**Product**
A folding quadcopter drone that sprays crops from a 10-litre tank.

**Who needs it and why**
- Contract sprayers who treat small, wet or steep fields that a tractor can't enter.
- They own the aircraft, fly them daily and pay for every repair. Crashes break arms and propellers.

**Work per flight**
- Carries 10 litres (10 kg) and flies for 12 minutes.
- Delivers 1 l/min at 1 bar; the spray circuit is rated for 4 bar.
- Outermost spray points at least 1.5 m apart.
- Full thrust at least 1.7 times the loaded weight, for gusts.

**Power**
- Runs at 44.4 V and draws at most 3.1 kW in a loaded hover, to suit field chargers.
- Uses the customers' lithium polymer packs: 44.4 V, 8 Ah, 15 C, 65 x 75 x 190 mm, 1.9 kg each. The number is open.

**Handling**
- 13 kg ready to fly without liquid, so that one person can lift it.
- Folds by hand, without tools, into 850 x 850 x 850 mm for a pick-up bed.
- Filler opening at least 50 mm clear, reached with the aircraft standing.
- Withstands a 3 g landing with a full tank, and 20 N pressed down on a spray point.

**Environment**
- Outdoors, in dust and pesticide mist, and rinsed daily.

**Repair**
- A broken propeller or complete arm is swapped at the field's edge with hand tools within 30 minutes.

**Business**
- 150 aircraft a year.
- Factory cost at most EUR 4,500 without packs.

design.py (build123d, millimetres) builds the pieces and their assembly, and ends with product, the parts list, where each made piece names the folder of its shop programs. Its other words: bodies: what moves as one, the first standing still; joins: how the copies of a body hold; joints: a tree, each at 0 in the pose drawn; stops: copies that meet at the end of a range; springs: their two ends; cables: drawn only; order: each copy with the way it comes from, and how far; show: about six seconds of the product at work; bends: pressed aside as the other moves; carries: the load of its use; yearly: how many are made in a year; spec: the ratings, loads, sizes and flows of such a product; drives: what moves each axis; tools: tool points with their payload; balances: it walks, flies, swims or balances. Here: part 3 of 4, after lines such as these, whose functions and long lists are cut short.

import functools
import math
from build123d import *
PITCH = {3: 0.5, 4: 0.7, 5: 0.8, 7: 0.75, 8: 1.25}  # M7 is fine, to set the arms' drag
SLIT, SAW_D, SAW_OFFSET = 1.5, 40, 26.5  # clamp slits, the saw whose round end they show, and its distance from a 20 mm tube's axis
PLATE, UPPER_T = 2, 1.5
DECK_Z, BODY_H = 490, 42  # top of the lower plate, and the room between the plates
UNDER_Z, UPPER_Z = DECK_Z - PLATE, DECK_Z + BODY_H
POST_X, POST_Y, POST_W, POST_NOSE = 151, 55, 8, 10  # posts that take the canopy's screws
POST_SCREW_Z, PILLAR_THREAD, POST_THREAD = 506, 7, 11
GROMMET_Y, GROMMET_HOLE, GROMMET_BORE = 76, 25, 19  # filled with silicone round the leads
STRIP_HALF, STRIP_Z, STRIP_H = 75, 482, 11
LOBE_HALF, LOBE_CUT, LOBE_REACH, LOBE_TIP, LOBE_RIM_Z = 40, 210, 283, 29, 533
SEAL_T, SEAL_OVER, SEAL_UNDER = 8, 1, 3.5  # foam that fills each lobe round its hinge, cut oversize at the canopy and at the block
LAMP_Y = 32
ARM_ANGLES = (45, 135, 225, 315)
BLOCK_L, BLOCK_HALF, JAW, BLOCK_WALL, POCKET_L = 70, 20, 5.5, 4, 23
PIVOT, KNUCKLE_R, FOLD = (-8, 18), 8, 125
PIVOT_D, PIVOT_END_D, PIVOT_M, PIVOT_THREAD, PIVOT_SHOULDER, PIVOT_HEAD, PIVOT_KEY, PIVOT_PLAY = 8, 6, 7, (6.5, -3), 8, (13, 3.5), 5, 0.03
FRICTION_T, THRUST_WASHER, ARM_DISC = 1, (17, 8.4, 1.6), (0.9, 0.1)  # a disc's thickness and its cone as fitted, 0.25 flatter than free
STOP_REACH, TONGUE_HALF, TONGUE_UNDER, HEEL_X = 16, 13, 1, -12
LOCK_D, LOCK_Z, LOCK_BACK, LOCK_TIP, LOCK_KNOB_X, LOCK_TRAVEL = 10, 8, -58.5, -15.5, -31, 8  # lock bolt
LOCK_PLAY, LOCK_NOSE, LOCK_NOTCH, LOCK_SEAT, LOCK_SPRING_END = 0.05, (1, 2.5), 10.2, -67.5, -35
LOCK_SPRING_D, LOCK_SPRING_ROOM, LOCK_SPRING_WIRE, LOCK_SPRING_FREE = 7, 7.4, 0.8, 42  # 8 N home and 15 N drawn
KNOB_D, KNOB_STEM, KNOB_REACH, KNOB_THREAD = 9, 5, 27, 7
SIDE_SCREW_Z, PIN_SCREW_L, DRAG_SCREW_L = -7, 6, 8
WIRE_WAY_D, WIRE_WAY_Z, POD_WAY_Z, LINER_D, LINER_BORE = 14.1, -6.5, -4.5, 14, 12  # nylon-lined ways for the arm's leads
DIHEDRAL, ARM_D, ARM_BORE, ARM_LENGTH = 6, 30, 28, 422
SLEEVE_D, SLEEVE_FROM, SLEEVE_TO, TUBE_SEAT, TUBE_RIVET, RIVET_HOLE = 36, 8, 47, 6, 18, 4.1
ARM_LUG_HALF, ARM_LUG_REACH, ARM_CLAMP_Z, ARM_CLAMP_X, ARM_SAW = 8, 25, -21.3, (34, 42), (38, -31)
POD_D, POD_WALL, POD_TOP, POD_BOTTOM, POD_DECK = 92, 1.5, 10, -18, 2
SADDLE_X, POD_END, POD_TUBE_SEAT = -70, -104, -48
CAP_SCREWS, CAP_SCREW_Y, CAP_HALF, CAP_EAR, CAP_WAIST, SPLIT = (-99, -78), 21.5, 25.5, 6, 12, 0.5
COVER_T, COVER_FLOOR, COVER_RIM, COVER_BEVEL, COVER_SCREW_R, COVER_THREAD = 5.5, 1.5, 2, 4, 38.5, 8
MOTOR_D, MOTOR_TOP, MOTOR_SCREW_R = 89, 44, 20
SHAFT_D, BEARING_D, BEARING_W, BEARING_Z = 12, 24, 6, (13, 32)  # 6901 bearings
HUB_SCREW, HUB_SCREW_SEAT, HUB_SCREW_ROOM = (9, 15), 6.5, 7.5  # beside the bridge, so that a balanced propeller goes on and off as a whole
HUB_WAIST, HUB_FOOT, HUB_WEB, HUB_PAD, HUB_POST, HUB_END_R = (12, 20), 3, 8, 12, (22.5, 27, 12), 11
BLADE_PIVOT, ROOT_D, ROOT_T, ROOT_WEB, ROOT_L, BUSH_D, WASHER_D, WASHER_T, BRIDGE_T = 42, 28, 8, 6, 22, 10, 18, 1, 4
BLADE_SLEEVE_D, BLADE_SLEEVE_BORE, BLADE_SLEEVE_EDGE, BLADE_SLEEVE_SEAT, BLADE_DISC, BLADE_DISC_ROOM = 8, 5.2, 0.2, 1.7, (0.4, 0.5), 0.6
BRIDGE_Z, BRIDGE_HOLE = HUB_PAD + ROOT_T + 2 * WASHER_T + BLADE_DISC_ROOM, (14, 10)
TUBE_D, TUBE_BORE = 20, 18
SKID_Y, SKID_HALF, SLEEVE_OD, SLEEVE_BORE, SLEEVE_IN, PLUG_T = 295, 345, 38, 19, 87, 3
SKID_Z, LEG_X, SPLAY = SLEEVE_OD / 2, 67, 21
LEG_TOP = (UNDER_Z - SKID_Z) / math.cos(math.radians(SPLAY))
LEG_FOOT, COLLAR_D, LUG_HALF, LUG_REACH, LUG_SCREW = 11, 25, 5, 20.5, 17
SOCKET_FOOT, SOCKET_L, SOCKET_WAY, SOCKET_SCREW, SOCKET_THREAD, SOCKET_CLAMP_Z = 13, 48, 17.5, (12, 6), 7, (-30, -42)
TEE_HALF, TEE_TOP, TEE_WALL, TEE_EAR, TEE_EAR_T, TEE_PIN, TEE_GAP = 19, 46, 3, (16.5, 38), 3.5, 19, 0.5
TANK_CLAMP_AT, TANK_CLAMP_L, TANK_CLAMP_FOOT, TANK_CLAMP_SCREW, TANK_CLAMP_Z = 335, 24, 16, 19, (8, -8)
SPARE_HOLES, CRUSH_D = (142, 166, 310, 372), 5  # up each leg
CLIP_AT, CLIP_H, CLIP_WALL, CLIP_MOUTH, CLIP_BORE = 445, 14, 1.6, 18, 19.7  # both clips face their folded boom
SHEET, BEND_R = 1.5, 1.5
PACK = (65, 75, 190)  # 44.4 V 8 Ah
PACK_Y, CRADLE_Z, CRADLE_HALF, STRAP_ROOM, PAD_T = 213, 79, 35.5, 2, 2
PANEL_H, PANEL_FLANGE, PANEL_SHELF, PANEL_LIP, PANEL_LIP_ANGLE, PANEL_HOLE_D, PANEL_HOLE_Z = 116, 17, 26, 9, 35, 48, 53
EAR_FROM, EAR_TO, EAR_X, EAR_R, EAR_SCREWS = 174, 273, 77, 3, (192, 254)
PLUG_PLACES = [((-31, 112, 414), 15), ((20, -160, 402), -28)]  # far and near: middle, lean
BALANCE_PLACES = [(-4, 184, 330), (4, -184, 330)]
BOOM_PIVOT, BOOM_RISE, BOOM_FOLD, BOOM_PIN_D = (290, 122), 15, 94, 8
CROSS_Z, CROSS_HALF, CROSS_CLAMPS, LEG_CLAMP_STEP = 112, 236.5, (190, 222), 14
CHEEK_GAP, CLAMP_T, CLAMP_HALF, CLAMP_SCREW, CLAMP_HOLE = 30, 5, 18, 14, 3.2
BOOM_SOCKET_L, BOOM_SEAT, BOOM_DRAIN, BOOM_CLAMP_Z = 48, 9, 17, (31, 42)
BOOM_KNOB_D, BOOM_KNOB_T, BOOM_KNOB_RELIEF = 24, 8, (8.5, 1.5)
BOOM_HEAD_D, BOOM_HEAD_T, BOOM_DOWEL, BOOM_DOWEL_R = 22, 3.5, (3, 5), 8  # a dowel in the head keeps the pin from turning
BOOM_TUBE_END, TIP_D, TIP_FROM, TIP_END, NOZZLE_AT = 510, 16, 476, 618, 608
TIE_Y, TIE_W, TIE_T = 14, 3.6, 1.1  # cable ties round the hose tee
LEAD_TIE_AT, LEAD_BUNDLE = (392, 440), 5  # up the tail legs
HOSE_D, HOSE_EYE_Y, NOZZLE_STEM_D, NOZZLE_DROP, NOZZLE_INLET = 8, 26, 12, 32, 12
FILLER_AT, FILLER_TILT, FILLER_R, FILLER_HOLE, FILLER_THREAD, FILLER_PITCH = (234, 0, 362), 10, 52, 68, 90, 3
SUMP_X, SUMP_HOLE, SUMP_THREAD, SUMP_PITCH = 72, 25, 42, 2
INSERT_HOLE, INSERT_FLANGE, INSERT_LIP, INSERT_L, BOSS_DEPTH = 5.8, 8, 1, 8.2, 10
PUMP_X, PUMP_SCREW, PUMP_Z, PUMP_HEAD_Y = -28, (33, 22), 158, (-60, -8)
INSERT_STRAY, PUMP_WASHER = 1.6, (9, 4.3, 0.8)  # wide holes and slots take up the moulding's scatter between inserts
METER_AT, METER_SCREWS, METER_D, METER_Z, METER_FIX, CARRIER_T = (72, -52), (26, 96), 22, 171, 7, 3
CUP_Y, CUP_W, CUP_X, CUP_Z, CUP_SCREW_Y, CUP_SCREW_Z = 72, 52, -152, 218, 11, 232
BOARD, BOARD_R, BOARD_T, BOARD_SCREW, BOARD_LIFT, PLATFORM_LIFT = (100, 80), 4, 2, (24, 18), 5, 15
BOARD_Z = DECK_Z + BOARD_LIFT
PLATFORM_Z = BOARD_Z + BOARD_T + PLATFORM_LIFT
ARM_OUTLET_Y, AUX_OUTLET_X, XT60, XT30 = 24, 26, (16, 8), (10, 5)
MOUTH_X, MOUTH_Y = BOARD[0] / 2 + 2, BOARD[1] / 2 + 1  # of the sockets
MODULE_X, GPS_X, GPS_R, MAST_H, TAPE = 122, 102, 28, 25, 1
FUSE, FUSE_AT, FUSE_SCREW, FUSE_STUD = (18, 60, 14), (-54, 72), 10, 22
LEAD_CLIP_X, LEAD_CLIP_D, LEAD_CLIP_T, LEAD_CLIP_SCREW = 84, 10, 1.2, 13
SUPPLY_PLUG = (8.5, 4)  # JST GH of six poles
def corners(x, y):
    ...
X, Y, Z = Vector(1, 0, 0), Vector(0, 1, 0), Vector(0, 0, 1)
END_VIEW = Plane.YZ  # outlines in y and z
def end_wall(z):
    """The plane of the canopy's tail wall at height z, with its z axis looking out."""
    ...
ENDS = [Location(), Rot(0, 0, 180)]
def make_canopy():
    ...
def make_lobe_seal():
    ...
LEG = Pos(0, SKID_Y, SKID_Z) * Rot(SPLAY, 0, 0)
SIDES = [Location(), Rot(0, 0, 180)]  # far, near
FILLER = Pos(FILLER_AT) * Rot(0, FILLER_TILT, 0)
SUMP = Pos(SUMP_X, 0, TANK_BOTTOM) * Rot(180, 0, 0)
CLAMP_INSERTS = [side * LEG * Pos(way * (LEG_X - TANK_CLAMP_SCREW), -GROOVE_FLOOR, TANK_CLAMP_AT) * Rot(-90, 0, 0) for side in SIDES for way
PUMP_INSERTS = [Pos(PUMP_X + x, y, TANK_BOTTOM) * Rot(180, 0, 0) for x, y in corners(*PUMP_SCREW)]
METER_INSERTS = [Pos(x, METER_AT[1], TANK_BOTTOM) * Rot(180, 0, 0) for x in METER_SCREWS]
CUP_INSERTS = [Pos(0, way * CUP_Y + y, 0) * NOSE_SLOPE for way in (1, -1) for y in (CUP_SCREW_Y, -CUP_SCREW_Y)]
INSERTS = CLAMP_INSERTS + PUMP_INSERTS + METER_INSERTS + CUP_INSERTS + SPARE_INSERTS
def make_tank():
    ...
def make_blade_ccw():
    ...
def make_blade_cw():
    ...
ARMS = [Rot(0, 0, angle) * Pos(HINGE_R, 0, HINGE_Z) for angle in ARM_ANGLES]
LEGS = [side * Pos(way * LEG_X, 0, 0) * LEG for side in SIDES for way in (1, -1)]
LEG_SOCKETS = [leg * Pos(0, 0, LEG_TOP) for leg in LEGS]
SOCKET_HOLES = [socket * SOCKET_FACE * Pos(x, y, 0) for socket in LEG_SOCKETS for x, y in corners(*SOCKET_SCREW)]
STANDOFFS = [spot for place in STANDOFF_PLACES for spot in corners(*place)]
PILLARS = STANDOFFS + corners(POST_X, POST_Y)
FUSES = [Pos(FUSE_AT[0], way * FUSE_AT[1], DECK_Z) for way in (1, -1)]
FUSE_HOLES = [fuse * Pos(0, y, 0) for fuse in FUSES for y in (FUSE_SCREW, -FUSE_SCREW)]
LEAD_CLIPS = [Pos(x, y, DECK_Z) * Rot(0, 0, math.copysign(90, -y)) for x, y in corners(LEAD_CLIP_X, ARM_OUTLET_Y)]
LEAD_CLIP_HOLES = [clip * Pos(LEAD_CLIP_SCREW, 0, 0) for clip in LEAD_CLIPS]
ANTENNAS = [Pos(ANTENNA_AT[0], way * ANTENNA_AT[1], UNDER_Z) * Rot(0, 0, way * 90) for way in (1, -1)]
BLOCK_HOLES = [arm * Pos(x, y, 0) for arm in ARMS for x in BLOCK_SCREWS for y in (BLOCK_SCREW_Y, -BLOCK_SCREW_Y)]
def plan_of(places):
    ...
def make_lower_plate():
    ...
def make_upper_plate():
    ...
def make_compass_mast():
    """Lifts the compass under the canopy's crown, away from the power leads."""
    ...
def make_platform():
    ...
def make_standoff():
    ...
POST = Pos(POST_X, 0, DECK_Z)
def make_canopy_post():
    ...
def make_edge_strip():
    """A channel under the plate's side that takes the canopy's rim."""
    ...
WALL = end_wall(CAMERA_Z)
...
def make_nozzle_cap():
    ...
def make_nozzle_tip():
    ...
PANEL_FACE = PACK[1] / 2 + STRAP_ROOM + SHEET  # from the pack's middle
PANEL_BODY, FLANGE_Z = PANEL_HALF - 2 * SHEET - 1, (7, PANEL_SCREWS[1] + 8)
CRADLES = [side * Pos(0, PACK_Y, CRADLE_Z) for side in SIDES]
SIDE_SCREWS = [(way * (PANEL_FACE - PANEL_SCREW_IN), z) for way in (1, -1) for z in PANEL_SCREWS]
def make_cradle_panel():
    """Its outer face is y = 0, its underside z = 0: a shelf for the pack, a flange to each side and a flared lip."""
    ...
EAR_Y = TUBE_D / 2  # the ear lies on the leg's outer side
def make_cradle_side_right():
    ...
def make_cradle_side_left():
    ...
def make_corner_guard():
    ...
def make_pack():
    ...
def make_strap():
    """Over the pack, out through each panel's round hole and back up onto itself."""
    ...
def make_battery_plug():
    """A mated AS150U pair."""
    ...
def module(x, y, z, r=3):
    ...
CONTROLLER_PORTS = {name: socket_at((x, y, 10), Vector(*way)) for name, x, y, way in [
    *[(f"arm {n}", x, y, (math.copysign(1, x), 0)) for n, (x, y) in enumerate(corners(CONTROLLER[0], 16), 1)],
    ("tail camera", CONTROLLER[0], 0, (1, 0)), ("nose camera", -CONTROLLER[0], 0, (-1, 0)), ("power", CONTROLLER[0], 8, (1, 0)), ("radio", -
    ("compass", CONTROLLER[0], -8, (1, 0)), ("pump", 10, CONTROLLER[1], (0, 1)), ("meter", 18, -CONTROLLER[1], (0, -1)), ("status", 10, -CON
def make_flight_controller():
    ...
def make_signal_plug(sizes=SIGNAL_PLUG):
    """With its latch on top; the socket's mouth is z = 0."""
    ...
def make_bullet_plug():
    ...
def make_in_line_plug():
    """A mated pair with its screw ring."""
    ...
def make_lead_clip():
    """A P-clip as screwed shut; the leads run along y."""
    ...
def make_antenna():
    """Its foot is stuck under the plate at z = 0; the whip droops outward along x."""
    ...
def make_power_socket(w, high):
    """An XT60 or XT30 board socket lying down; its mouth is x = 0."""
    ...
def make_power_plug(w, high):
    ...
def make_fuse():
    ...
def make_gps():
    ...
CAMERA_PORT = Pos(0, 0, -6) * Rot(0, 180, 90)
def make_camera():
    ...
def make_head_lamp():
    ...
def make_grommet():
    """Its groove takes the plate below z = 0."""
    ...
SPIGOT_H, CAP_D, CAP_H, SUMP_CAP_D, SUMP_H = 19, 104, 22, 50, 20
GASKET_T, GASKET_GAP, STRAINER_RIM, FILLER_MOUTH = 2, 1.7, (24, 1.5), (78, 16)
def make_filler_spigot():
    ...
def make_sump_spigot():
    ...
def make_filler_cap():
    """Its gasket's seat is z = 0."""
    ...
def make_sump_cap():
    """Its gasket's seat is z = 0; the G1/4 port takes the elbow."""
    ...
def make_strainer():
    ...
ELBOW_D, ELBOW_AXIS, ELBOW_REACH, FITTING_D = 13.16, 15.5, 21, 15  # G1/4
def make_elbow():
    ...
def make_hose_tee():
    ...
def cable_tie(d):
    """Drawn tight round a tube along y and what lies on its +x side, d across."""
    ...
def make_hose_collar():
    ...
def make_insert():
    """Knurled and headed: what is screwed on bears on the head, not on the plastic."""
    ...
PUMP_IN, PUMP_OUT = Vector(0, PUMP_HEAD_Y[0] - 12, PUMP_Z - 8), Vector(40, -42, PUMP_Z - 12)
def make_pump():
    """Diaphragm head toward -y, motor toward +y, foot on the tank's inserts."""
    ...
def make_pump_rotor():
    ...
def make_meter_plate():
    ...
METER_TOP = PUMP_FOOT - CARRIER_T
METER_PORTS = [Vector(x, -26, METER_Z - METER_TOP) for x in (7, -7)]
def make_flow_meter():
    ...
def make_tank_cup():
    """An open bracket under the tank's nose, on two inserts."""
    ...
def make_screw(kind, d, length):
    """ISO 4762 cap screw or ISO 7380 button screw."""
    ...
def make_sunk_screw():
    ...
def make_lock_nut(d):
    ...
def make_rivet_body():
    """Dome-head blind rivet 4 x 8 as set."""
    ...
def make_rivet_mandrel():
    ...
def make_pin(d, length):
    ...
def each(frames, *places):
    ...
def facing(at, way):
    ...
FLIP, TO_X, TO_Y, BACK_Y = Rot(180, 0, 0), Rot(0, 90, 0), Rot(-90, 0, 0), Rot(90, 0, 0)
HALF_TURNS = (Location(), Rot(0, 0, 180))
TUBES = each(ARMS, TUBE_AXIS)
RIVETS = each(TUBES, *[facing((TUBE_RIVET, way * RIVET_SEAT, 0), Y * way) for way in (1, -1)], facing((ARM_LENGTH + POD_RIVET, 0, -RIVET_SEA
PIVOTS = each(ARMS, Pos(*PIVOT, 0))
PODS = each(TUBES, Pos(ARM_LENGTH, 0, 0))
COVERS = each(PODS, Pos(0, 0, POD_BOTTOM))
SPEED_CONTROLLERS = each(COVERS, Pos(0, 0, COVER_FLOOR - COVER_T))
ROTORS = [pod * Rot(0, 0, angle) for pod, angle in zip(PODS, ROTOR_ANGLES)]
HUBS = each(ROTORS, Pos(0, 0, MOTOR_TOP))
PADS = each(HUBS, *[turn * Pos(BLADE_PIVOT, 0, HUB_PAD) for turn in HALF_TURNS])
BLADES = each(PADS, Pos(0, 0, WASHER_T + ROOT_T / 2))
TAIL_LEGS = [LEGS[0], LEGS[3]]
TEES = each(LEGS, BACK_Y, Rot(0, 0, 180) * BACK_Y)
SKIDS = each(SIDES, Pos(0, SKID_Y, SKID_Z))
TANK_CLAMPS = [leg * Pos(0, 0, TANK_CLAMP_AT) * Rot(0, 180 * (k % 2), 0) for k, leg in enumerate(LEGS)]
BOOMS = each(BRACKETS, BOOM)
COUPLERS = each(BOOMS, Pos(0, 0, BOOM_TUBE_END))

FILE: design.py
NOZZLES = each(BOOMS, NOZZLE)
COLLAR_SCREWS = each(BOOMS, *[collar_screw(COUPLER_D, -90, BOOM_TUBE_END + way * COUPLER_STEP / 2) for way in (1, -1)], collar_screw(HANGER_D, 180, NOZZLE_AT))
CLIPS = each(BRACKETS, LEG * Pos(0, 0, CLIP_AT))
CHEEK_SPOTS = [(bracket * Pos(p)).position for bracket in BRACKETS for p in CHEEK_HOLES]
BOOM_AXES = [boom.position for boom in BOOMS]
BOOM_PINS = [Location(Plane(p - X * PIN_GRIP / 2, x_dir=Y, z_dir=X)) for p in BOOM_AXES]
PANELS = each(CRADLES, *[turn * Pos(0, PANEL_FACE, 0) for turn in HALF_TURNS])
PANEL_HOLES = [cradle * facing((way * CRADLE_HALF, y, z), X * way) for cradle in CRADLES for way in (1, -1) for y, z in SIDE_SCREWS]
PUMP = Pos(PUMP_X, 0, 0)
METER = Pos(*METER_AT, METER_TOP)
FILLER_SEAT = FILLER * Pos(0, 0, SPIGOT_H + GASKET_GAP)
SUMP_SEAT = SUMP * Pos(0, 0, SUMP_H + GASKET_GAP)
ELBOW = SUMP_SEAT * Pos(0, 0, 7)
HOSE_TEE = Pos(-LEG_X + TUBE_D / 2 + FITTING_D / 2, 0, CROSS_Z)
HOSE_PORTS = {"sump": ELBOW * facing((0, ELBOW_REACH, ELBOW_AXIS), Y), "pump in": PUMP * facing(PUMP_IN, -Y), "pump out": PUMP * facing(PUMP_OUT, X),
              "meter in": METER * facing(METER_PORTS[0], -Y), "meter out": METER * facing(METER_PORTS[1], -Y), "tee": HOSE_TEE * facing(X * ELBOW_REACH, X),
              "tee far": HOSE_TEE * facing(Y * ELBOW_REACH, Y), "tee near": HOSE_TEE * facing(-Y * ELBOW_REACH, -Y),
              "nozzle far": NOZZLES[0] * facing(NOZZLE_PORT, -Y), "nozzle near": NOZZLES[1] * facing(NOZZLE_PORT, -Y)}
BOARD_TOP = BOARD_Z + BOARD_T
ARM_OUTLETS = [Pos(x, y, BOARD_TOP) * Rot(0, 0, 180 * (x < 0)) for x, y in corners(MOUTH_X, ARM_OUTLET_Y)]
AUX_OUTLETS = [Pos(AUX_OUTLET_X, way * MOUTH_Y, BOARD_TOP) * Rot(0, 0, way * 90) for way in (1, -1)]
BATTERY_PLUGS = [Pos(at) * Rot(0, lean, 0) for at, lean in PLUG_PLACES]
CONTROLLER_Z = PLATFORM_Z + PLATE + 2 * TAPE
CAMERAS = each(ENDS, WALL * Pos(0, 0, HOUSING_T - HOUSING_SKIN))
SIGNAL_PORTS = {name: Pos(0, 0, CONTROLLER_Z) * place for name, place in CONTROLLER_PORTS.items()}
IN_LINE_PLUGS = {"pump": facing((56, 100, 456), (30, 16, -19)), "meter": facing((88, -114, 196), (32, 48, -34)), "status": facing((90, -60, 474), (4, 1, 0))}

AT = {
    "Lower plate": [Pos(0, 0, UNDER_Z)],
    "Upper plate": [Pos(0, 0, UPPER_Z)],
    "Standoff": [Pos(x, y, DECK_Z) for x, y in STANDOFFS],
    "Canopy post": each(ENDS, Pos(0, POST_Y, 0) * POST, Pos(0, -POST_Y, 0) * POST),
    "Edge strip": SIDES,
    "Strip screw": [Pos(x, y, STRIP_Z) * FLIP for x, y in PILLARS[:4]],
    "Post screw": [Pos(x, y, UNDER_Z) * FLIP for x, y in PILLARS[4:]],
    "Upper plate screw": [Pos(x, y, UPPER_Z + UPPER_T) for x, y in PILLARS + plan_of(BLOCK_HOLES)],
    "Hinge screw": [Pos(x, y, UNDER_Z) * FLIP for x, y in plan_of(BLOCK_HOLES)],
    "Grommet": each(SIDES, Pos(0, GROMMET_Y, DECK_Z)),
    "Lobe seal": [Rot(0, 0, angle) * Location(END_VIEW.offset(LOBE_CUT - SEAL_T)) * Pos(0, DECK_Z) for angle in ARM_ANGLES],
    "Canopy": [Location()],
    "Nose housing": ENDS[1:],
    "Tail housing": ENDS[:1],
    "Housing screw": each(ENDS, *[end_wall(POST_SCREW_Z) * Pos(0, y, HOUSING_SEAT) for y in (POST_Y, -POST_Y)]),
    "Camera": CAMERAS,
    "Head lamp": each(CAMERAS, Pos(0, LAMP_Y, 0), Pos(0, -LAMP_Y, 0)),
    "Status lamp": [STATUS],
    "Board spacer": [Pos(x, y, DECK_Z) for x, y in corners(*BOARD_SCREW)],
    "Power board": [Pos(0, 0, BOARD_Z)],
    "Board screw": [Pos(x, y, UNDER_Z) * FLIP for x, y in corners(*BOARD_SCREW)],
    "Platform spacer": [Pos(x, y, BOARD_TOP) for x, y in corners(*BOARD_SCREW)],
    "Platform": [Pos(0, 0, PLATFORM_Z)],
    "Platform screw": [Pos(x, y, PLATFORM_Z + PLATE) for x, y in corners(*BOARD_SCREW)],
    "Damping pad": [Pos(0, 0, PLATFORM_Z + PLATE)],
    "Flight controller": [Pos(0, 0, CONTROLLER_Z)],
    "Power module": [Pos(MODULE_X, 0, DECK_Z)],
    "Main fuse": FUSES,
    "Fuse screw": [Pos(x, y, UNDER_Z) * FLIP for x, y in plan_of(FUSE_HOLES)],
    "Receiver": [Pos(-MODULE_X, 0, DECK_Z)],
    "Antenna": ANTENNAS,
    "Compass mast": [Pos(GPS_X, 0, UPPER_Z + UPPER_T)],
    "Satellite compass": [Pos(GPS_X, 0, UPPER_Z + UPPER_T + MAST_H)],
    "XT60 socket": ARM_OUTLETS,
    "XT60 plug": ARM_OUTLETS,
    "XT30 socket": AUX_OUTLETS,
    "XT30 plug": AUX_OUTLETS,
    "Signal plug": each(SPEED_CONTROLLERS, PULSE_PORT) + each(CAMERAS, CAMERA_PORT) + [place for name, place in SIGNAL_PORTS.items() if name != "power"],
    "Supply plug": [SIGNAL_PORTS["power"]],
    "Bullet plug": each(SPEED_CONTROLLERS, *POWER_PORTS, *PHASE_PORTS),
    "In-line plug": list(IN_LINE_PLUGS.values()),
    "Lead clip": LEAD_CLIPS,
    "Lead clip screw": each(LEAD_CLIP_HOLES, Pos(0, 0, -PLATE) * FLIP),
    "Lead clip nut": each(LEAD_CLIP_HOLES, Pos(0, 0, 2 * LEAD_CLIP_T)),
    "Hinge block": ARMS,
    "Lock spring": each(ARMS, Pos(LOCK_SEAT, 0, LOCK_Z) * TO_X),
    "Lock bolt": each(ARMS, Pos(LOCK_BACK, 0, LOCK_Z) * TO_X),
    "Lock knob": each(ARMS, *[facing((LOCK_KNOB_X, way * KNOB_REACH, LOCK_Z), -Y * way) for way in (1, -1)]),
    "Drag screw": each(ARMS, facing((PIVOT[0], -TONGUE_HALF - DRAG_SCREW_L, SIDE_SCREW_Z), -Y)),
    "Block liner": each(ARMS, Pos(-BLOCK_L, 0, WIRE_WAY_Z) * TO_X),
    "Socket liner": each(ARMS, Pos(0, 0, WIRE_WAY_Z) * TO_X),
    "Pod liner": each(PODS, Pos(POD_TUBE_SEAT, 0, POD_WAY_Z) * TO_X),
    "Arm socket": ARMS,
    "Pivot pin": PIVOTS,
    "Friction washer": each(PIVOTS, Pos(0, 0, KNUCKLE_TOP), Pos(0, 0, BODY_H / 2)),
    "Thrust washer": each(PIVOTS, Pos(0, 0, BODY_H / 2 + FRICTION_T)),
    "Arm disc spring": each(PIVOTS, Pos(0, 0, DISC_Z), Pos(0, 0, DISC_Z + ARM_DISC[0])),
    "Pin screw": each(PIVOTS, facing((0, (PIVOT_END_D - PIVOT_PLAY) / 2 + PIN_SCREW_L, SIDE_SCREW_Z), Y)),
    "Arm tube": each(TUBES, Pos(TUBE_SEAT, 0, 0) * TO_X),
    "Tube rivet": RIVETS,
    "Tube rivet mandrel": RIVETS,
    "Arm clamp screw": each(TUBES, *[facing((x, -ARM_LUG_HALF, ARM_CLAMP_Z), -Y) for x in ARM_CLAMP_X]),
    "Motor pod": PODS,
    "Pod cap": PODS,
    "Pod cap screw": each(PODS, *[Pos(x, y, CAP_EAR) for x, y in CAP_HOLES]),
    "Pod cover": COVERS,
    "Cover screw": each(COVERS, *[Pos(x, y, -COVER_T) * FLIP for x, y in COVER_SCREWS]),
    "Speed controller": SPEED_CONTROLLERS,
    "Green arm lamp": COVERS[:2],
    "Red arm lamp": COVERS[2:],
    "Motor base": PODS,
    "Motor stator": PODS,
    "Motor windings": PODS,
    "Motor bearing outer ring": each(PODS, *[Pos(0, 0, z) for z in BEARING_Z]),
    "Motor bearing inner ring": each(PODS, *[Pos(0, 0, z) for z in BEARING_Z]),
    "Motor bell": ROTORS,
    "Motor shaft": ROTORS,
    "Motor flux ring": ROTORS,
    "Motor magnets": ROTORS,
    "Motor circlip": each(ROTORS, Pos(0, 0, BEARING_Z[0] - 1.2)),
    "Motor screw": each(PODS, *[Pos(x, y, POD_TOP - POD_DECK) * FLIP for x, y in MOTOR_SCREWS]),
    "Propeller hub": HUBS,
    "Hub screw": each(HUBS, *[Pos(x, y, HUB_SCREW_SEAT) for x, y in corners(*HUB_SCREW)]),
    "Blade washer": each(PADS, Location(), Pos(0, 0, WASHER_T + ROOT_T)),
    "Propeller blade CW": BLADES[0:2] + BLADES[4:6],
    "Propeller blade CCW": BLADES[2:4] + BLADES[6:8],

    "Hub bridge": each(HUBS, Pos(0, 0, BRIDGE_Z)),
    "Blade bush": each(PADS, Pos(0, 0, WASHER_T)),
    "Blade sleeve": each(PADS, Pos(0, 0, -BLADE_SLEEVE_SEAT)),
    "Blade disc spring": each(PADS, Pos(0, 0, ROOT_T + 2 * WASHER_T)),
    "Blade bolt": each(PADS, Pos(0, 0, BRIDGE_Z + BRIDGE_T - HUB_PAD)),
    "Leg socket": LEG_SOCKETS,
    "Socket screw": each(SOCKET_HOLES, Pos(0, 0, PLATE)),
    "Leg clamp screw": each(LEG_SOCKETS, *[facing((-LUG_SCREW, LUG_HALF, z), Y) for z in SOCKET_CLAMP_Z]),
    "Leg": each(LEGS, Pos(0, 0, LEG_FOOT)),
    "Tee half": TEES,
    "Tee screw": each(TEES[1::2], *[Pos(way * TEE_EAR[0], TEE_EAR[1], TEE_GAP + TEE_EAR_T) for way in (1, -1)]),
    "Tee cross screw": each(TEES[1::2], Pos(0, 0, TEE_SEAT), Pos(0, TEE_PIN, TEE_SEAT)),
    "Tee nut": each(TEES[::2], *[Pos(way * TEE_EAR[0], TEE_EAR[1], TEE_GAP + TEE_EAR_T) for way in (1, -1)], Pos(0, 0, TEE_SEAT), Pos(0, TEE_PIN, TEE_SEAT)),
    "Skid": each(SIDES, LEG * Pos(PLUG_T - SKID_HALF, 0, 0) * TO_X),
    "Skid sleeve": each(SKIDS, *[turn * Pos(SLEEVE_IN, 0, 0) * TO_X for turn in HALF_TURNS]),
    "Skid plug": each(SKIDS, *[turn * Pos(SKID_HALF - PLUG_T, 0, 0) * TO_X for turn in HALF_TURNS]),
    "Tank": [Location()],
    "Tank insert": INSERTS,
    "Tank clamp": TANK_CLAMPS,
    "Tank clamp screw": each(TANK_CLAMPS, *[facing((LUG_HALF, LUG_SCREW, z), X) for z in TANK_CLAMP_Z]),
    "Tank screw": [place * Pos(0, 0, INSERT_LIP + grip) for places, grip in ((CLAMP_INSERTS, 4), (PUMP_INSERTS, 3 + PUMP_WASHER[2]), (METER_INSERTS, CARRIER_T), (CUP_INSERTS, 3)) for place in places],
    "Filler spigot": [FILLER],
    "Filler gasket": [FILLER_SEAT * Pos(0, 0, -GASKET_T)],
    "Filler cap": [FILLER_SEAT],
    "Sump spigot": [SUMP],
    "Strainer": [SUMP * Pos(0, 0, SUMP_H) * FLIP],
    "Sump gasket": [SUMP_SEAT * Pos(0, 0, -GASKET_T)],
    "Sump cap": [SUMP_SEAT],
    "Hose elbow": [ELBOW],
    "Pump": [PUMP],
    "Pump rotor": [PUMP * Pos(0, 0, PUMP_Z)],
    "Pump washer": each(PUMP_INSERTS, Pos(0, 0, INSERT_LIP + 3)),
    "Meter plate": [METER],
    "Flow meter": [METER],
    "Meter screw": [METER * Pos(way * METER_FIX, 0, CARRIER_T) for way in (1, -1)],
    "Hose tee": [HOSE_TEE],
    "Cable tie": [Pos(-LEG_X, y, CROSS_Z) for y in (TIE_Y, -TIE_Y)],
    "Lead tie": [leg * Pos(0, 0, z) * BACK_Y for leg, stations in zip(TAIL_LEGS, (LEAD_TIE_AT[:1], LEAD_TIE_AT)) for z in stations],
    "Hose collar": list(HOSE_PORTS.values()),
    "Tank cup": [Pos(0, CUP_Y, 0), Pos(0, -CUP_Y, 0)],
    "Cheek": each(BRACKETS, *[Location(END_VIEW.offset(x)) for x in (CHEEK_GAP / 2, -CHEEK_GAP / 2 - PLATE)]),
    "Clamp half": each(each(BRACKETS, *SPLIT_CLAMPS), *HALF_TURNS),
    "Cheek screw": [facing(p - X * PIN_GRIP / 2, -X) for p in CHEEK_SPOTS],
    "Cheek nut": [facing(p + X * PIN_GRIP / 2, X) for p in CHEEK_SPOTS],
    "Cross tube": [Pos(-LEG_X, -CROSS_HALF, CROSS_Z) * TO_Y],
    "Boom rest": BOOMS,
    "Boom pin": BOOM_PINS,
    "Boom dowel": each(BOOM_PINS, Pos(0, -BOOM_DOWEL_R, -BOOM_HEAD_T)),
    "Boom knob": each(BOOM_PINS, Pos(0, 0, PIN_GRIP)),
    "Boom socket": BOOMS,
    "Boom clamp screw": each(BOOMS, *[facing((LUG_HALF, LUG_SCREW, z), X) for z in BOOM_CLAMP_Z]),
    "Boom tube": each(BOOMS, Pos(0, 0, BOOM_SEAT)),
    "Boom coupler": COUPLERS,
    "Boom tip tube": each(BOOMS, Pos(0, 0, TIP_FROM)),
    "Nozzle hanger": BOOMS,
    "Collar screw": COLLAR_SCREWS,
    "Collar nut": each(COLLAR_SCREWS, Pos(0, 0, -2 * LUG_HALF) * FLIP),
    "Nozzle body": NOZZLES,
    "Nozzle cap": each(NOZZLES, Pos(0, 0, NOZZLE_CAP_Z)),
    "Nozzle tip": each(NOZZLES, Pos(0, 0, NOZZLE_CAP_Z)),
    "Nozzle screw": each(BOOMS, NOZZLE_SCREW),
    "Boom clip": CLIPS,
    "Clip screw": each(CLIPS, facing((-SLIT / 2 - CLIP_WALL, -CLIP_EAR, 0), -X)),
    "Clip nut": each(CLIPS, facing((SLIT / 2 + CLIP_WALL, -CLIP_EAR, 0), X)),
    "Cradle panel": PANELS,
    "Cradle side right": each(SIDES, LEG),
    "Cradle side left": each(SIDES, LEG),
    "Clinch stud": PANEL_HOLES,
    "Panel nut": each(PANEL_HOLES, Pos(0, 0, 2 * SHEET)),
    "Crush sleeve": each(LEGS, *[facing((0, -EAR_Y, z), Y) for z in EAR_SCREWS]),
    "Ear screw": each(LEGS, *[facing((0, EAR_Y + SHEET, z), Y) for z in EAR_SCREWS]),
    "Ear nut": each(LEGS, *[facing((0, -EAR_Y, z), -Y) for z in EAR_SCREWS]),
    "Corner guard": each(PANELS, Pos(-PANEL_BODY, 1, 3) * BACK_Y, Pos(PANEL_BODY, 0, 3) * Rot(0, 0, 180) * BACK_Y),
    "Pack pad": each(PANELS, Pos(0, -PANEL_SHELF / 2 - 2, SHEET)),
    "Battery pack": each(CRADLES, Pos(0, 0, SHEET + PAD_T)),
    "Battery strap": CRADLES,
    "Battery plug": BATTERY_PLUGS,
    "Balance plug": [Pos(at) for at in BALANCE_PLACES],
}

MOTOR = "brushless outrunner motor 8118, 100 KV, 48 V 80 A, 36 slots 42 poles, sensorless"
PUMP_UNIT = "brushless motor 48 V 60 W with diaphragm pump head, 4 bar, and speed controller, IP67"
NOZZLE_UNIT = "spray nozzle with anti-drip valve, quarter-turn cap and 110 degree flat-fan tip, 0.5 l/min at 1 bar"
RIVET = "blind rivet 4 x 8, dome, aluminium, grip 3 to 5"
BLACK, RED, WHITE, CARBON = "black plastic", "#b01822 anodised", "white plastic", "#26282b plastic"
ALU, SHEET_ALLOY, LAMINATE, STAINLESS = "aluminium 6061-T6", "aluminium 5052-H32", "phenolic laminate", "stainless steel 303"


def made(make, material, finish, **more):
    return make, {"folder": make.__name__[5:], "material": material, "finish": finish, **more}


def bought(make, name, material, finish, grams=None, **more):
    return make, {"bought": name, "material": material, "finish": finish, **({"grams": grams} if grams else {}), **more}


def screw(kind, d, length):
    return bought(lambda: make_screw(kind, d, length), f"{kind} M{d}x{length}", "stainless steel 304", "stainless steel")


def nut(d):
    return bought(lambda: make_lock_nut(d), f"ISO10511 M{d}", "stainless steel 304", "stainless steel")


def carbon_tube(make, d, inside, length):
    return bought(make, f"woven carbon fibre tube {d} x {inside}, cut to {length:.0f}", "carbon fibre", CARBON, round(1.5e-3 * math.pi / 4 * (d * d - inside * inside) * length))


def liner(length):
    return bought(lambda: tube(LINER_D, LINER_BORE, length), f"nylon tube {LINER_D} x {LINER_BORE}, cut to {length:g}", "PA12", BLACK)


def thread(d, start, end, male=False, pitch=None):
    return {"male": male, "d": d, "pitch": pitch or PITCH[d], "from": list(start), "to": list(end)}


def make_damping_pad():
    return module(70, 24, 2 * TAPE)


def make_pack_pad():
    return module(PACK[0], PANEL_SHELF - 6, PAD_T)


def make_blade_washer():
    return tube(WASHER_D, BLADE_SLEEVE_D + 0.4, WASHER_T)


def make_filler_gasket():
    return tube(FILLER_THREAD + 0.6, FILLER_MOUTH[0] - 2, GASKET_T)


def make_sump_gasket():
    return tube(SUMP_THREAD - 1, SUMP_HOLE - 7, GASKET_T)


def make_lock_spring():
    return tube(LOCK_SPRING_D, LOCK_SPRING_D - 2 * LOCK_SPRING_WIRE, LOCK_SPRING_END - LOCK_SEAT)


SPIGOT_THREAD = lambda d, pitch, height: [thread(d, (0, 0, 2 + 1.6 * pitch), (0, 0, height), True, pitch)]
PIECES = {
    "Lower plate": made(make_lower_plate, ALU, "black anodised"),
    "Upper plate": made(make_upper_plate, ALU, "black anodised"),
    "Standoff": made(make_standoff, ALU, RED),
    "Canopy post": made(make_canopy_post, ALU, "black anodised"),
    "Edge strip": made(make_edge_strip, "PA12", "#34383c plastic"),
    "Strip screw": screw("ISO7380", 3, 14),
    "Post screw": screw("ISO4762", 3, 8),
    "Upper plate screw": screw("ISO4762", 3, 6),
    "Hinge screw": screw("ISO4762", 3, 8),
    "Grommet": bought(make_grommet, "rubber grommet for a 25 mm hole, 25 x 19, 2 mm panel", "rubber", "black rubber", 2.99, flexible=True),
    "Lobe seal": made(make_lobe_seal, "foam", "black foam"),  # closed-cell
    "Canopy": made(make_canopy, "ASA", "#343c42 plastic"),
    "Nose housing": made(make_nose_housing, "PA12", BLACK),
    "Tail housing": made(make_tail_housing, "PA12", BLACK),
    "Housing screw": screw("ISO7380", 4, 25),
    "Camera": bought(make_camera, "FPV camera 14 x 14, 5 V 0.6 W, with lamp outputs", "ABS", BLACK, 4),
    "Head lamp": bought(make_head_lamp, "white LED lamp 8 mm, 5 V 0.3 W", "PC", "clear", 1),
    "Status lamp": bought(lambda: module(28, 26, 7), "flight status LED module 5 V 0.3 W", "PC", "#cfd6e4 plastic", 8),
    "Board spacer": bought(lambda: tube(6, 3.2, BOARD_LIFT), "aluminium round spacer M3 x 5, plain, outside 6", ALU, "aluminium"),
    "Power board": made(make_power_board, "FR4", "green"),
    "Board screw": screw("ISO4762", 3, 16),
    "Platform spacer": bought(lambda: tube(6, 3, PLATFORM_LIFT), "aluminium round spacer M3 x 15, threaded, outside 6", ALU, "aluminium", threads=[thread(3, (0, 0, 0), (0, 0, PLATFORM_LIFT))]),
    "Platform": made(make_platform, LAMINATE, CARBON),
    "Platform screw": screw("ISO4762", 3, 8),
    "Damping pad": made(make_damping_pad, "foam", "grey foam"),
    "Flight controller": bought(make_flight_controller, "flight controller board for spraying, cased, with inertial sensors, barometer, flight fence and landing on radio loss, 5 V 3 W", "ABS", "#50555a plastic", 65),
    "Power module": bought(lambda: module(40, 34, 12), "power module with fuse, 60 V in, 5 V 3 A out, with battery voltage alarm", ALU, "black anodised", 35),
    "Main fuse": bought(make_fuse, "bolt-down MIDI fuse 125 A 58 V in a covered holder", "PA6", BLACK, 30, threads=[thread(3, (0, y, 0), (0, y, 7)) for y in (FUSE_SCREW, -FUSE_SCREW)]),
    "Fuse screw": screw("ISO4762", 3, 8),
    "Receiver": bought(lambda: module(40, 30, 12), "radio receiver and video link 2.4 GHz, 5 V 2 W", "ABS", BLACK, 20),
    "Antenna": bought(make_antenna, "whip antenna 2.4 GHz with adhesive foot and coaxial lead", "TPE", "black rubber", 3),
    "Compass mast": made(make_compass_mast, "PA12", BLACK),
    "Satellite compass": bought(make_gps, "satellite receiver with compass, 5 V 0.5 W", "ABS", BLACK, 35),
    "XT60 socket": bought(lambda: make_power_socket(*XT60), "XT60PW board socket, 60 A", "PA6", "yellow plastic", 4),
    "XT60 plug": bought(lambda: make_power_plug(*XT60), "XT60 cable plug, 60 A", "PA6", "yellow plastic", 4),
    "XT30 socket": bought(lambda: make_power_socket(*XT30), "XT30PW board socket, 15 A", "PA6", "yellow plastic", 1),
    "XT30 plug": bought(lambda: make_power_plug(*XT30), "XT30 cable plug, 15 A", "PA6", "yellow plastic", 1),
    "Signal plug": bought(make_signal_plug, "JST GH latching plug, 4 poles, 1 A", "PA6", WHITE, 0.2),
    "Supply plug": bought(lambda: make_signal_plug(SUPPLY_PLUG), "JST GH latching plug, 6 poles, 1 A each", "PA6", WHITE, 0.3),
    "Bullet plug": bought(make_bullet_plug, "gold-plated bullet plug 4 mm, sleeved, 80 A", "brass", BLACK, 1.3),
    "In-line plug": bought(make_in_line_plug, "keyed in-line plug and socket M8, 4 poles, 60 V 4 A, IP67", "PA6", BLACK, 5),
    "Lead clip": bought(make_lead_clip, "nylon P-clip 10 mm, 10 wide, M4, black", "PA6", BLACK, 0.85, flexible=True),
    "Lead clip screw": screw("ISO7380", 4, 10),
    "Lead clip nut": nut(4),
    "Hinge block": made(make_hinge_block, ALU, RED),
    "Lock spring": made(make_lock_spring, "stainless steel 304", "stainless steel"),
    "Lock bolt": made(make_lock_bolt, STAINLESS, "stainless steel"),
    "Lock knob": made(make_lock_knob, ALU, "#d8202c anodised", threads=[thread(KNOB_STEM, (0, 0, KNOB_REACH - KNOB_THREAD), (0, 0, KNOB_REACH), True)]),
    "Drag screw": bought(lambda: make_screw("ISO7380", 4, DRAG_SCREW_L), "nylon-tipped button screw M4 x 8", "stainless steel 304", "stainless steel",
                         threads=[thread(4, (0, 0, 0), (0, 0, -DRAG_SCREW_L), True)]),
    "Block liner": liner(BLOCK_L - POCKET_L),
    "Socket liner": liner(TUBE_SEAT - 1),
    "Pod liner": liner(-POD_TUBE_SEAT - POD_D / 2 + POD_WALL + 1),
    "Arm socket": made(make_arm_socket, ALU, RED),
    "Pivot pin": made(make_pivot_pin, STAINLESS, "stainless steel", threads=[thread(PIVOT_M, *[(0, 0, z) for z in PIVOT_THREAD], True)]),
    "Friction washer": bought(lambda: tube(16, 8.2, FRICTION_T), "laminate friction washer 16 x 8.2 x 1", LAMINATE, "brown plastic"),
    "Thrust washer": bought(lambda: tube(*THRUST_WASHER), "hardened washer 17 x 8.4 x 1.6, stainless", "stainless steel 304", "stainless steel"),
    "Arm disc spring": bought(lambda: disc_spring(*ARM_DISC), "disc spring DIN 2093 A, 16 x 8.2 x 0.9, 1010 N, stainless", "stainless steel 304", "stainless steel", 1.05),
    "Pin screw": screw("ISO7380", 4, PIN_SCREW_L),
    "Arm tube": carbon_tube(make_arm_tube, ARM_D, ARM_BORE, ARM_TUBE_L),
    "Tube rivet": bought(make_rivet_body, RIVET, "aluminium AlMg3.5", "aluminium", 0.33, set=True),
    "Tube rivet mandrel": bought(make_rivet_mandrel, RIVET, "mild steel", "zinc steel", 0.37),
    "Arm clamp screw": screw("ISO4762", 3, 16),
    "Motor pod": made(make_motor_pod, ALU, "black anodised"),
    "Pod cap": made(make_pod_cap, ALU, "black anodised"),
    "Pod cap screw": screw("ISO4762", 3, 14),
    "Pod cover": made(make_pod_cover, ALU, "black anodised"),
    "Cover screw": screw("ISO7380", 3, 12),
    "Speed controller": bought(make_controller, "field-oriented brushless speed controller, 60 V, 80 A in the phases, battery current limited to 45 A, stops when its signal does, fused lamp output, potted", "FR4", "green", 45),
    "Green arm lamp": bought(make_arm_lamp, "green LED navigation lamp 1 W with its own driver for 12 to 60 V", "PC", "#a8dca8 plastic", 7),
    "Red arm lamp": bought(make_arm_lamp, "red LED navigation lamp 1 W with its own driver for 12 to 60 V", "PC", "#f09888 plastic", 7),
    "Motor base": bought(make_motor_base, MOTOR, ALU, "black anodised", 65, threads=[thread(4, (x, y, POD_TOP), (x, y, POD_TOP + 7)) for x, y in MOTOR_SCREWS]),
    "Motor stator": bought(make_motor_stator, MOTOR, "electrical steel M270-35A", "steel", 185),
    "Motor windings": bought(make_motor_windings, MOTOR, "copper", "copper", 110),
    "Motor bearing outer ring": bought(lambda: tube(BEARING_D, 16, BEARING_W), MOTOR, "bearing steel 100Cr6", "steel", 7),
    "Motor bearing inner ring": bought(lambda: tube(15.8, SHAFT_D, BEARING_W), MOTOR, "bearing steel 100Cr6", "steel", 4),
    "Motor bell": bought(make_motor_bell, MOTOR, ALU, "black anodised", 63, threads=[thread(4, (x, y, MOTOR_TOP), (x, y, MOTOR_TOP - 5.5)) for x, y in corners(*HUB_SCREW)]),
    "Motor shaft": bought(make_motor_shaft, MOTOR, STAINLESS, "stainless steel", 27),
    "Motor flux ring": bought(make_motor_flux_ring, MOTOR, "mild steel", "nickel", 56),
    "Motor magnets": bought(make_motor_magnets, MOTOR, "neodymium", "nickel", 48),
    "Motor circlip": bought(lambda: tube(15.5, 10, 1.2), MOTOR, "spring steel", "blackened steel", 1),
    "Motor screw": screw("ISO4762", 4, 8),
    "Propeller hub": made(make_blade_hub, ALU, "black anodised"),
    "Hub screw": screw("ISO4762", 4, 12),
    "Blade washer": made(make_blade_washer, "acetal (POM)", BLACK),
    "Propeller blade CW": made(make_blade_cw, "PA6-GF30", "#33363b plastic"),
    "Propeller blade CCW": made(make_blade_ccw, "PA6-GF30", "#33363b plastic"),
    "Hub bridge": made(make_blade_bridge, ALU, "black anodised"),
    "Blade bush": bought(lambda: tube(BUSH_D, BLADE_SLEEVE_D + 0.02, ROOT_T), "wrapped composite bush 8 x 10 x 8, bronze backed", "bronze", "bronze", 1.7),
    "Blade sleeve": made(make_blade_sleeve, STAINLESS, "stainless steel"),
    "Blade disc spring": bought(lambda: disc_spring(*BLADE_DISC), "disc spring DIN 2093 C, 16 x 8.2 x 0.4, 154 N, stainless", "stainless steel 304", "stainless steel", 0.47, flexible=True),
    "Blade bolt": screw("ISO7380", 5, 25),
    "Leg socket": made(make_leg_socket, ALU, "black anodised"),
    "Socket screw": screw("ISO4762", 3, 8),
    "Leg clamp screw": screw("ISO4762", 3, 10),
    "Leg": carbon_tube(make_leg, TUBE_D, TUBE_BORE, LEG_TOP - SOCKET_FOOT - LEG_FOOT),
    "Tee half": made(make_tee_half, "PA6-GF30", BLACK),
    "Tee screw": screw("ISO4762", 3, 14),
    "Tee cross screw": screw("ISO4762", 3, 35),
    "Tee nut": nut(3),
    "Skid": carbon_tube(make_skid, TUBE_D, TUBE_BORE, 2 * (SKID_HALF - PLUG_T)),
    "Skid sleeve": made(make_skid_sleeve, "foam", "black foam"),
    "Skid plug": bought(make_skid_plug, "tube end plug or cap, plug for tube dia. 20 x 1-2", "polyethylene", BLACK, 1.5),
    "Tank": made(make_tank, "HDPE", WHITE),
    "Tank insert": bought(make_insert, "knurled heat-set insert M4 with head, 6.3 x 8.2, stainless", STAINLESS, "stainless steel", threads=[thread(4, (0, 0, INSERT_LIP), (0, 0, -INSERT_L))]),
    "Tank clamp": made(make_tank_clamp, ALU, "black anodised"),
    "Tank clamp screw": screw("ISO4762", 3, 10),
    "Tank screw": screw("ISO4762", 4, 12),
    "Filler spigot": made(make_filler_spigot, "HDPE", WHITE, threads=SPIGOT_THREAD(FILLER_THREAD, FILLER_PITCH, SPIGOT_H)),
    "Filler gasket": made(make_filler_gasket, "rubber EPDM", "black rubber"),
    "Filler cap": bought(make_filler_cap, "vented tank cap M90 x 3", "PP", BLACK, 50, threads=[thread(FILLER_THREAD, (0, 0, 0), (0, 0, 3.5 - CAP_H), pitch=FILLER_PITCH)]),
    "Sump spigot": made(make_sump_spigot, "HDPE", WHITE, threads=SPIGOT_THREAD(SUMP_THREAD, SUMP_PITCH, SUMP_H)),
    "Strainer": bought(make_strainer, "tank outlet strainer 20 x 44, 50 mesh", "PP", "blue plastic", 3),
    "Sump gasket": made(make_sump_gasket, "rubber EPDM", "black rubber"),
    "Sump cap": bought(make_sump_cap, "tank outlet cap M42 x 2 with G1/4 port", "PP", WHITE, 17,
                       threads=[thread(SUMP_THREAD, (0, 0, 0), (0, 0, -14), pitch=SUMP_PITCH), thread(ELBOW_D, (0, 0, 0), (0, 0, 7), pitch=1.337)]),
    "Hose elbow": bought(make_elbow, "push-fit water elbow G1/4 for 8 mm hose, 10 bar", "PBT", BLACK, 21, threads=[thread(ELBOW_D, (0, 0, 0), (0, 0, -7), True, 1.337)]),
    "Pump": bought(make_pump, PUMP_UNIT, "PA6-GF30", BLACK, 290),
    "Pump rotor": bought(make_pump_rotor, PUMP_UNIT, "stainless steel 304", "steel", 100),
    "Pump washer": bought(lambda: tube(*PUMP_WASHER), "ISO7089 M4", "stainless steel 304", "stainless steel"),
    "Meter plate": made(make_meter_plate, LAMINATE, CARBON),
    "Flow meter": bought(make_flow_meter, "turbine flow meter 0.3 to 6 l/min, 5 V, push-in 8 mm", "acetal (POM)", WHITE, 20,
                         threads=[thread(3, (way * METER_FIX, 0, 0), (way * METER_FIX, 0, -6.5)) for way in (1, -1)]),
    "Meter screw": bought(make_sunk_screw, "ISO10642 M3x8", "stainless steel 304", "stainless steel"),
    "Hose tee": bought(make_hose_tee, "push-in tee, 8 mm tube, 10 bar", "PBT", BLACK, 12),
    "Cable tie": bought(lambda: cable_tie(FITTING_D), "cable tie 3.6 x 140, nylon, 180 N", "PA6", BLACK, 0.5, flexible=True),
    "Lead tie": bought(lambda: cable_tie(LEAD_BUNDLE), "cable tie 3.6 x 140, nylon, 180 N", "PA6", BLACK, 0.4, flexible=True),
    "Hose collar": bought(make_hose_collar, "release collar of a push-in fitting, 8 mm", "acetal (POM)", "blue plastic", 0.4),
    "Tank cup": made(make_tank_cup, "PA12", BLACK),
    "Cheek": made(make_cheek, LAMINATE, CARBON),
    "Clamp half": made(make_clamp_half, ALU, "black anodised"),
    "Cheek screw": screw("ISO4762", 3, 40),
    "Cheek nut": nut(3),
    "Cross tube": carbon_tube(lambda: tube(TUBE_D, TUBE_BORE, 2 * CROSS_HALF), TUBE_D, TUBE_BORE, 2 * CROSS_HALF),
    "Boom rest": made(make_boom_rest, "PA12", BLACK),
    "Boom pin": made(make_boom_pin, STAINLESS, "stainless steel", threads=[thread(BOOM_PIN_D, (0, 0, PIN_GRIP), (0, 0, PIN_GRIP + BOOM_KNOB_T), True)]),
    "Boom dowel": bought(lambda: make_pin(*BOOM_DOWEL), "ISO2338 3x5", "stainless steel 304", "stainless steel"),
    "Boom knob": made(make_boom_knob, ALU, "black anodised", threads=[thread(BOOM_PIN_D, (0, 0, BOOM_KNOB_RELIEF[1]), (0, 0, BOOM_KNOB_T))]),
    "Boom socket": made(make_boom_socket, ALU, "black anodised"),
    "Boom clamp screw": screw("ISO4762", 3, 10),
    "Boom tube": carbon_tube(lambda: tube(TUBE_D, TUBE_BORE, BOOM_TUBE_END - BOOM_SEAT), TUBE_D, TUBE_BORE, BOOM_TUBE_END - BOOM_SEAT),
    "Boom coupler": made(make_boom_coupler, "PA12", BLACK),
    "Boom tip tube": carbon_tube(lambda: tube(TIP_D, TIP_D - 2, TIP_END - TIP_FROM), TIP_D, TIP_D - 2, TIP_END - TIP_FROM),
    "Nozzle hanger": made(make_nozzle_hanger, "PA12", BLACK),
    "Collar screw": screw("ISO4762", 3, 16),
    "Collar nut": nut(3),
    "Nozzle body": bought(make_nozzle_body, NOZZLE_UNIT, "PA6-GF30", BLACK, 28, threads=[thread(4, (0, NOZZLE_STEM_D / 2, 7), (0, NOZZLE_STEM_D / 2 - 10, 7))]),
    "Nozzle cap": bought(make_nozzle_cap, NOZZLE_UNIT, "PA6", "#e8283c plastic", 8),
    "Nozzle tip": bought(make_nozzle_tip, NOZZLE_UNIT, "acetal (POM)", "yellow plastic", 2),
    "Nozzle screw": screw("ISO4762", 4, 12),
    "Boom clip": made(make_boom_clip, "PA12", "#9a9c9c plastic", flexible=True),
    "Clip screw": screw("ISO4762", 3, 10),
    "Clip nut": nut(3),
    "Cradle panel": made(make_cradle_panel, SHEET_ALLOY, "aluminium"),
    "Cradle side right": made(make_cradle_side_right, SHEET_ALLOY, "aluminium"),
    "Cradle side left": made(make_cradle_side_left, SHEET_ALLOY, "aluminium"),
    "Clinch stud": bought(lambda: make_pin(3, 8), "STUD M3x8", "stainless steel 304", "stainless steel"),
    "Panel nut": nut(3),
    "Crush sleeve": bought(lambda: tube(CRUSH_D, 3.2, TUBE_D), "aluminium round spacer M3 x 20, plain, outside 5", ALU, "aluminium"),
    "Ear screw": screw("ISO7380", 3, 30),
    "Ear nut": nut(3),
    "Corner guard": made(make_corner_guard, "rubber EPDM", "#f04a22 rubber"),
    "Pack pad": made(make_pack_pad, "foam", "black foam"),
    "Battery pack": bought(make_pack, "lithium polymer battery pack 44.4 V 8 Ah, 355 Wh, 15 C, with balance lead", "lithium polymer", "#1c1e22 plastic", 1900),
    "Battery strap": bought(make_strap, "hook-and-loop strap 20 x 500", "fabric", "black fabric", 10, flexible=True),
    "Battery plug": bought(make_battery_plug, "AS150U anti-spark plug and socket, 150 A", "PA6", "#f2c844 plastic", 25),
    "Balance plug": bought(lambda: module(28, 5, 12, 0.5), "JST PH balance plug, 13 poles", "PA6", WHITE, 1),
}


def copies(name):
    shape = PIECES[name][0]()
    return [place * shape for place in AT[name]]


if __name__ == "__main__":
    assembly = Compound(children=[
        *copies("Lower plate"),  # Lower plate
        *copies("Upper plate"),  # Upper plate
        *copies("Standoff"),  # Standoff
        *copies("Canopy post"),  # Canopy post
        *copies("Edge strip"),  # Edge strip
        *copies("Strip screw"),  # Strip screw
        *copies("Post screw"),  # Post screw
        *copies("Upper plate screw"),  # Upper plate screw
        *copies("Hinge screw"),  # Hinge screw
        *copies("Grommet"),  # Grommet
        *copies("Lobe seal"),  # Lobe seal
        *copies("Canopy"),  # Canopy
        *copies("Nose housing"),  # Nose housing
        *copies("Tail housing"),  # Tail housing
        *copies("Housing screw"),  # Housing screw
        *copies("Camera"),  # Camera
        *copies("Head lamp"),  # Head lamp
        *copies("Status lamp"),  # Status lamp
        *copies("Board spacer"),  # Board spacer
        *copies("Power board"),  # Power board
        *copies("Board screw"),  # Board screw
        *copies("Platform spacer"),  # Platform spacer
        *copies("Platform"),  # Platform
        *copies("Platform screw"),  # Platform screw
        *copies("Damping pad"),  # Damping pad
        *copies("Flight controller"),  # Flight controller
        *copies("Power module"),  # Power module
        *copies("Main fuse"),  # Main fuse
        *copies("Fuse screw"),  # Fuse screw
        *copies("Receiver"),  # Receiver
        *copies("Antenna"),  # Antenna
        *copies("Compass mast"),  # Compass mast
        *copies("Satellite compass"),  # Satellite compass
        *copies("XT60 socket"),  # XT60 socket
        *copies("XT60 plug"),  # XT60 plug
        *copies("XT30 socket"),  # XT30 socket
        *copies("XT30 plug"),  # XT30 plug
        *copies("Signal plug"),  # Signal plug
        *copies("Supply plug"),  # Supply plug
        *copies("Bullet plug"),  # Bullet plug
        *copies("In-line plug"),  # In-line plug
        *copies("Lead clip"),  # Lead clip
        *copies("Lead clip screw"),  # Lead clip screw
        *copies("Lead clip nut"),  # Lead clip nut
        *copies("Hinge block"),  # Hinge block
        *copies("Lock spring"),  # Lock spring
        *copies("Lock bolt"),  # Lock bolt
        *copies("Lock knob"),  # Lock knob
        *copies("Drag screw"),  # Drag screw
        *copies("Block liner"),  # Block liner
        *copies("Socket liner"),  # Socket liner
        *copies("Pod liner"),  # Pod liner
        *copies("Arm socket"),  # Arm socket
        *copies("Pivot pin"),  # Pivot pin
        *copies("Friction washer"),  # Friction washer
        *copies("Thrust washer"),  # Thrust washer
        *copies("Arm disc spring"),  # Arm disc spring
        *copies("Pin screw"),  # Pin screw
        *copies("Arm tube"),  # Arm tube
        *copies("Tube rivet"),  # Tube rivet
        *copies("Tube rivet mandrel"),  # Tube rivet mandrel
        *copies("Arm clamp screw"),  # Arm clamp screw
        *copies("Motor pod"),  # Motor pod
        *copies("Pod cap"),  # Pod cap
        *copies("Pod cap screw"),  # Pod cap screw
        *copies("Pod cover"),  # Pod cover
        *copies("Cover screw"),  # Cover screw
        *copies("Speed controller"),  # Speed controller
        *copies("Green arm lamp"),  # Green arm lamp
        *copies("Red arm lamp"),  # Red arm lamp
        *copies("Motor base"),  # Motor base
        *copies("Motor stator"),  # Motor stator
        *copies("Motor windings"),  # Motor windings
        *copies("Motor bearing outer ring"),  # Motor bearing outer ring
        *copies("Motor bearing inner ring"),  # Motor bearing inner ring
        *copies("Motor bell"),  # Motor bell
        *copies("Motor shaft"),  # Motor shaft
        *copies("Motor flux ring"),  # Motor flux ring
        *copies("Motor magnets"),  # Motor magnets
        *copies("Motor circlip"),  # Motor circlip
        *copies("Motor screw"),  # Motor screw
        *copies("Propeller hub"),  # Propeller hub
        *copies("Hub screw"),  # Hub screw
        *copies("Blade washer"),  # Blade washer
        *copies("Propeller blade CW"),  # Propeller blade CW
        *copies("Propeller blade CCW"),  # Propeller blade CCW
        *copies("Hub bridge"),  # Hub bridge
        *copies("Blade bush"),  # Blade bush
        *copies("Blade sleeve"),  # Blade sleeve
        *copies("Blade disc spring"),  # Blade disc spring
        *copies("Blade bolt"),  # Blade bolt
        *copies("Leg socket"),  # Leg socket
        *copies("Socket screw"),  # Socket screw
        *copies("Leg clamp screw"),  # Leg clamp screw
        *copies("Leg"),  # Leg
        *copies("Tee half"),  # Tee half
        *copies("Tee screw"),  # Tee screw
        *copies("Tee cross screw"),  # Tee cross screw
        *copies("Tee nut"),  # Tee nut
        *copies("Skid"),  # Skid
        *copies("Skid sleeve"),  # Skid sleeve
        *copies("Skid plug"),  # Skid plug
        *copies("Tank"),  # Tank
        *copies("Tank insert"),  # Tank insert
        *copies("Tank clamp"),  # Tank clamp
        *copies("Tank clamp screw"),  # Tank clamp screw
        *copies("Tank screw"),  # Tank screw
        *copies("Filler spigot"),  # Filler spigot

        *copies("Filler gasket"),  # Filler gasket
        *copies("Filler cap"),  # Filler cap
        *copies("Sump spigot"),  # Sump spigot
        *copies("Strainer"),  # Strainer
        *copies("Sump gasket"),  # Sump gasket
        *copies("Sump cap"),  # Sump cap
        *copies("Hose elbow"),  # Hose elbow
        *copies("Pump"),  # Pump
        *copies("Pump rotor"),  # Pump rotor
        *copies("Pump washer"),  # Pump washer
        *copies("Meter plate"),  # Meter plate
        *copies("Flow meter"),  # Flow meter
        *copies("Meter screw"),  # Meter screw
        *copies("Hose tee"),  # Hose tee
        *copies("Cable tie"),  # Cable tie
        *copies("Lead tie"),  # Lead tie
        *copies("Hose collar"),  # Hose collar
        *copies("Tank cup"),  # Tank cup
        *copies("Cheek"),  # Cheek
        *copies("Clamp half"),  # Clamp half
        *copies("Cheek screw"),  # Cheek screw
        *copies("Cheek nut"),  # Cheek nut
        *copies("Cross tube"),  # Cross tube
        *copies("Boom rest"),  # Boom rest
        *copies("Boom pin"),  # Boom pin
        *copies("Boom dowel"),  # Boom dowel
        *copies("Boom knob"),  # Boom knob
        *copies("Boom socket"),  # Boom socket
        *copies("Boom clamp screw"),  # Boom clamp screw
        *copies("Boom tube"),  # Boom tube
        *copies("Boom coupler"),  # Boom coupler
        *copies("Boom tip tube"),  # Boom tip tube
        *copies("Nozzle hanger"),  # Nozzle hanger
        *copies("Collar screw"),  # Collar screw
        *copies("Collar nut"),  # Collar nut
        *copies("Nozzle body"),  # Nozzle body
        *copies("Nozzle cap"),  # Nozzle cap
        *copies("Nozzle tip"),  # Nozzle tip
        *copies("Nozzle screw"),  # Nozzle screw
        *copies("Boom clip"),  # Boom clip
        *copies("Clip screw"),  # Clip screw
        *copies("Clip nut"),  # Clip nut
        *copies("Cradle panel"),  # Cradle panel
        *copies("Cradle side right"),  # Cradle side right
        *copies("Cradle side left"),  # Cradle side left
        *copies("Clinch stud"),  # Clinch stud
        *copies("Panel nut"),  # Panel nut
        *copies("Crush sleeve"),  # Crush sleeve
        *copies("Ear screw"),  # Ear screw
        *copies("Ear nut"),  # Ear nut
        *copies("Corner guard"),  # Corner guard
        *copies("Pack pad"),  # Pack pad
        *copies("Battery pack"),  # Battery pack
        *copies("Battery strap"),  # Battery strap
        *copies("Battery plug"),  # Battery plug
        *copies("Balance plug"),  # Balance plug
    ])


def named(name, share=0, shares=1):
    """The names of a piece's copies, or of those that belong to one arm, leg or side."""
    count = len(AT[name]) // shares
    return [f"{name}-{share * count + k + 1}" for k in range(count)]


def group_of(names, share, shares):
    return [copy for name in names for copy in named(name, share, shares)]


def place_of(copy):
    name, _, number = copy.rpartition("-")
    return AT[name][int(number) - 1]


def xyz(v):
    return [round(c, 4) for c in Vector(v)]


def point(frame, *at):
    return xyz((frame * Pos(*at)).position)


def way(frame, direction=Z):
    return xyz((frame * Pos(direction)).position - frame.position)


def blades_of(k):
    return named(("Propeller blade CW", "Propeller blade CCW")[k % 2], k // 2, 2)


ARM_PIECES = ["Arm socket", "Pivot pin", "Friction washer", "Thrust washer", "Arm disc spring", "Pin screw", "Socket liner", "Arm tube", "Tube rivet", "Tube rivet mandrel", "Arm clamp screw",
              "Pod liner", "Motor pod", "Pod cap", "Pod cap screw", "Pod cover", "Cover screw", "Speed controller", "Bullet plug", "Motor base", "Motor stator", "Motor windings",
              "Motor bearing outer ring", "Motor screw"]
ROTOR_PIECES = ["Motor bell", "Motor shaft", "Motor flux ring", "Motor magnets", "Motor circlip", "Motor bearing inner ring", "Propeller hub", "Hub screw", "Blade washer", "Blade sleeve", "Blade disc spring", "Hub bridge", "Blade bolt"]
BOOM_PIECES = ["Boom socket", "Boom clamp screw", "Boom tube", "Boom coupler", "Boom tip tube", "Nozzle hanger", "Nozzle body", "Nozzle cap", "Nozzle tip", "Nozzle screw", "Collar screw", "Collar nut"]
ARM_LAMPS = named("Green arm lamp") + named("Red arm lamp")
SIDE_NAMES = ("far", "near")
NOZZLE_COLLARS = named("Hose collar")[-2:]
PULSE_PLUGS, CAMERA_PLUGS, CONTROLLER_PLUGS = [named("Signal plug")[a:b] for a, b in ((0, 4), (4, 6), (6, None))]
CONTROLLER_PLUGS += named("Supply plug")

bodies = {"frame": ["Lower plate-1"], "pump rotor": ["Pump rotor-1"], "filler cap": ["Filler cap-1", "Filler gasket-1"]}
joints = [{"name": "pump", "type": "hinge", "on": "frame", "moves": "pump rotor", "at": [PUMP_X, 0, PUMP_Z], "axis": [0, 1, 0]},
          {"name": "filler cap", "type": "screw", "on": "frame", "moves": "filler cap", "at": xyz(FILLER.position), "axis": way(FILLER), "pitch": FILLER_PITCH, "range": [0, 2160], "comes_out": True}]
stops, springs, joins = [], [], []
# "glue" on modules, pads and guards is adhesive tape, and the strap's "tie" is hook and loop
# "press" on plugs is their sprung contacts, and on the tank's inserts they are set hot; release collars come fitted in their ports
drives = [{"joint": "pump", "by": ["Pump-1", "Pump rotor-1"], "rated": 0.15, "peak": 0.3, "speed": 18000}]
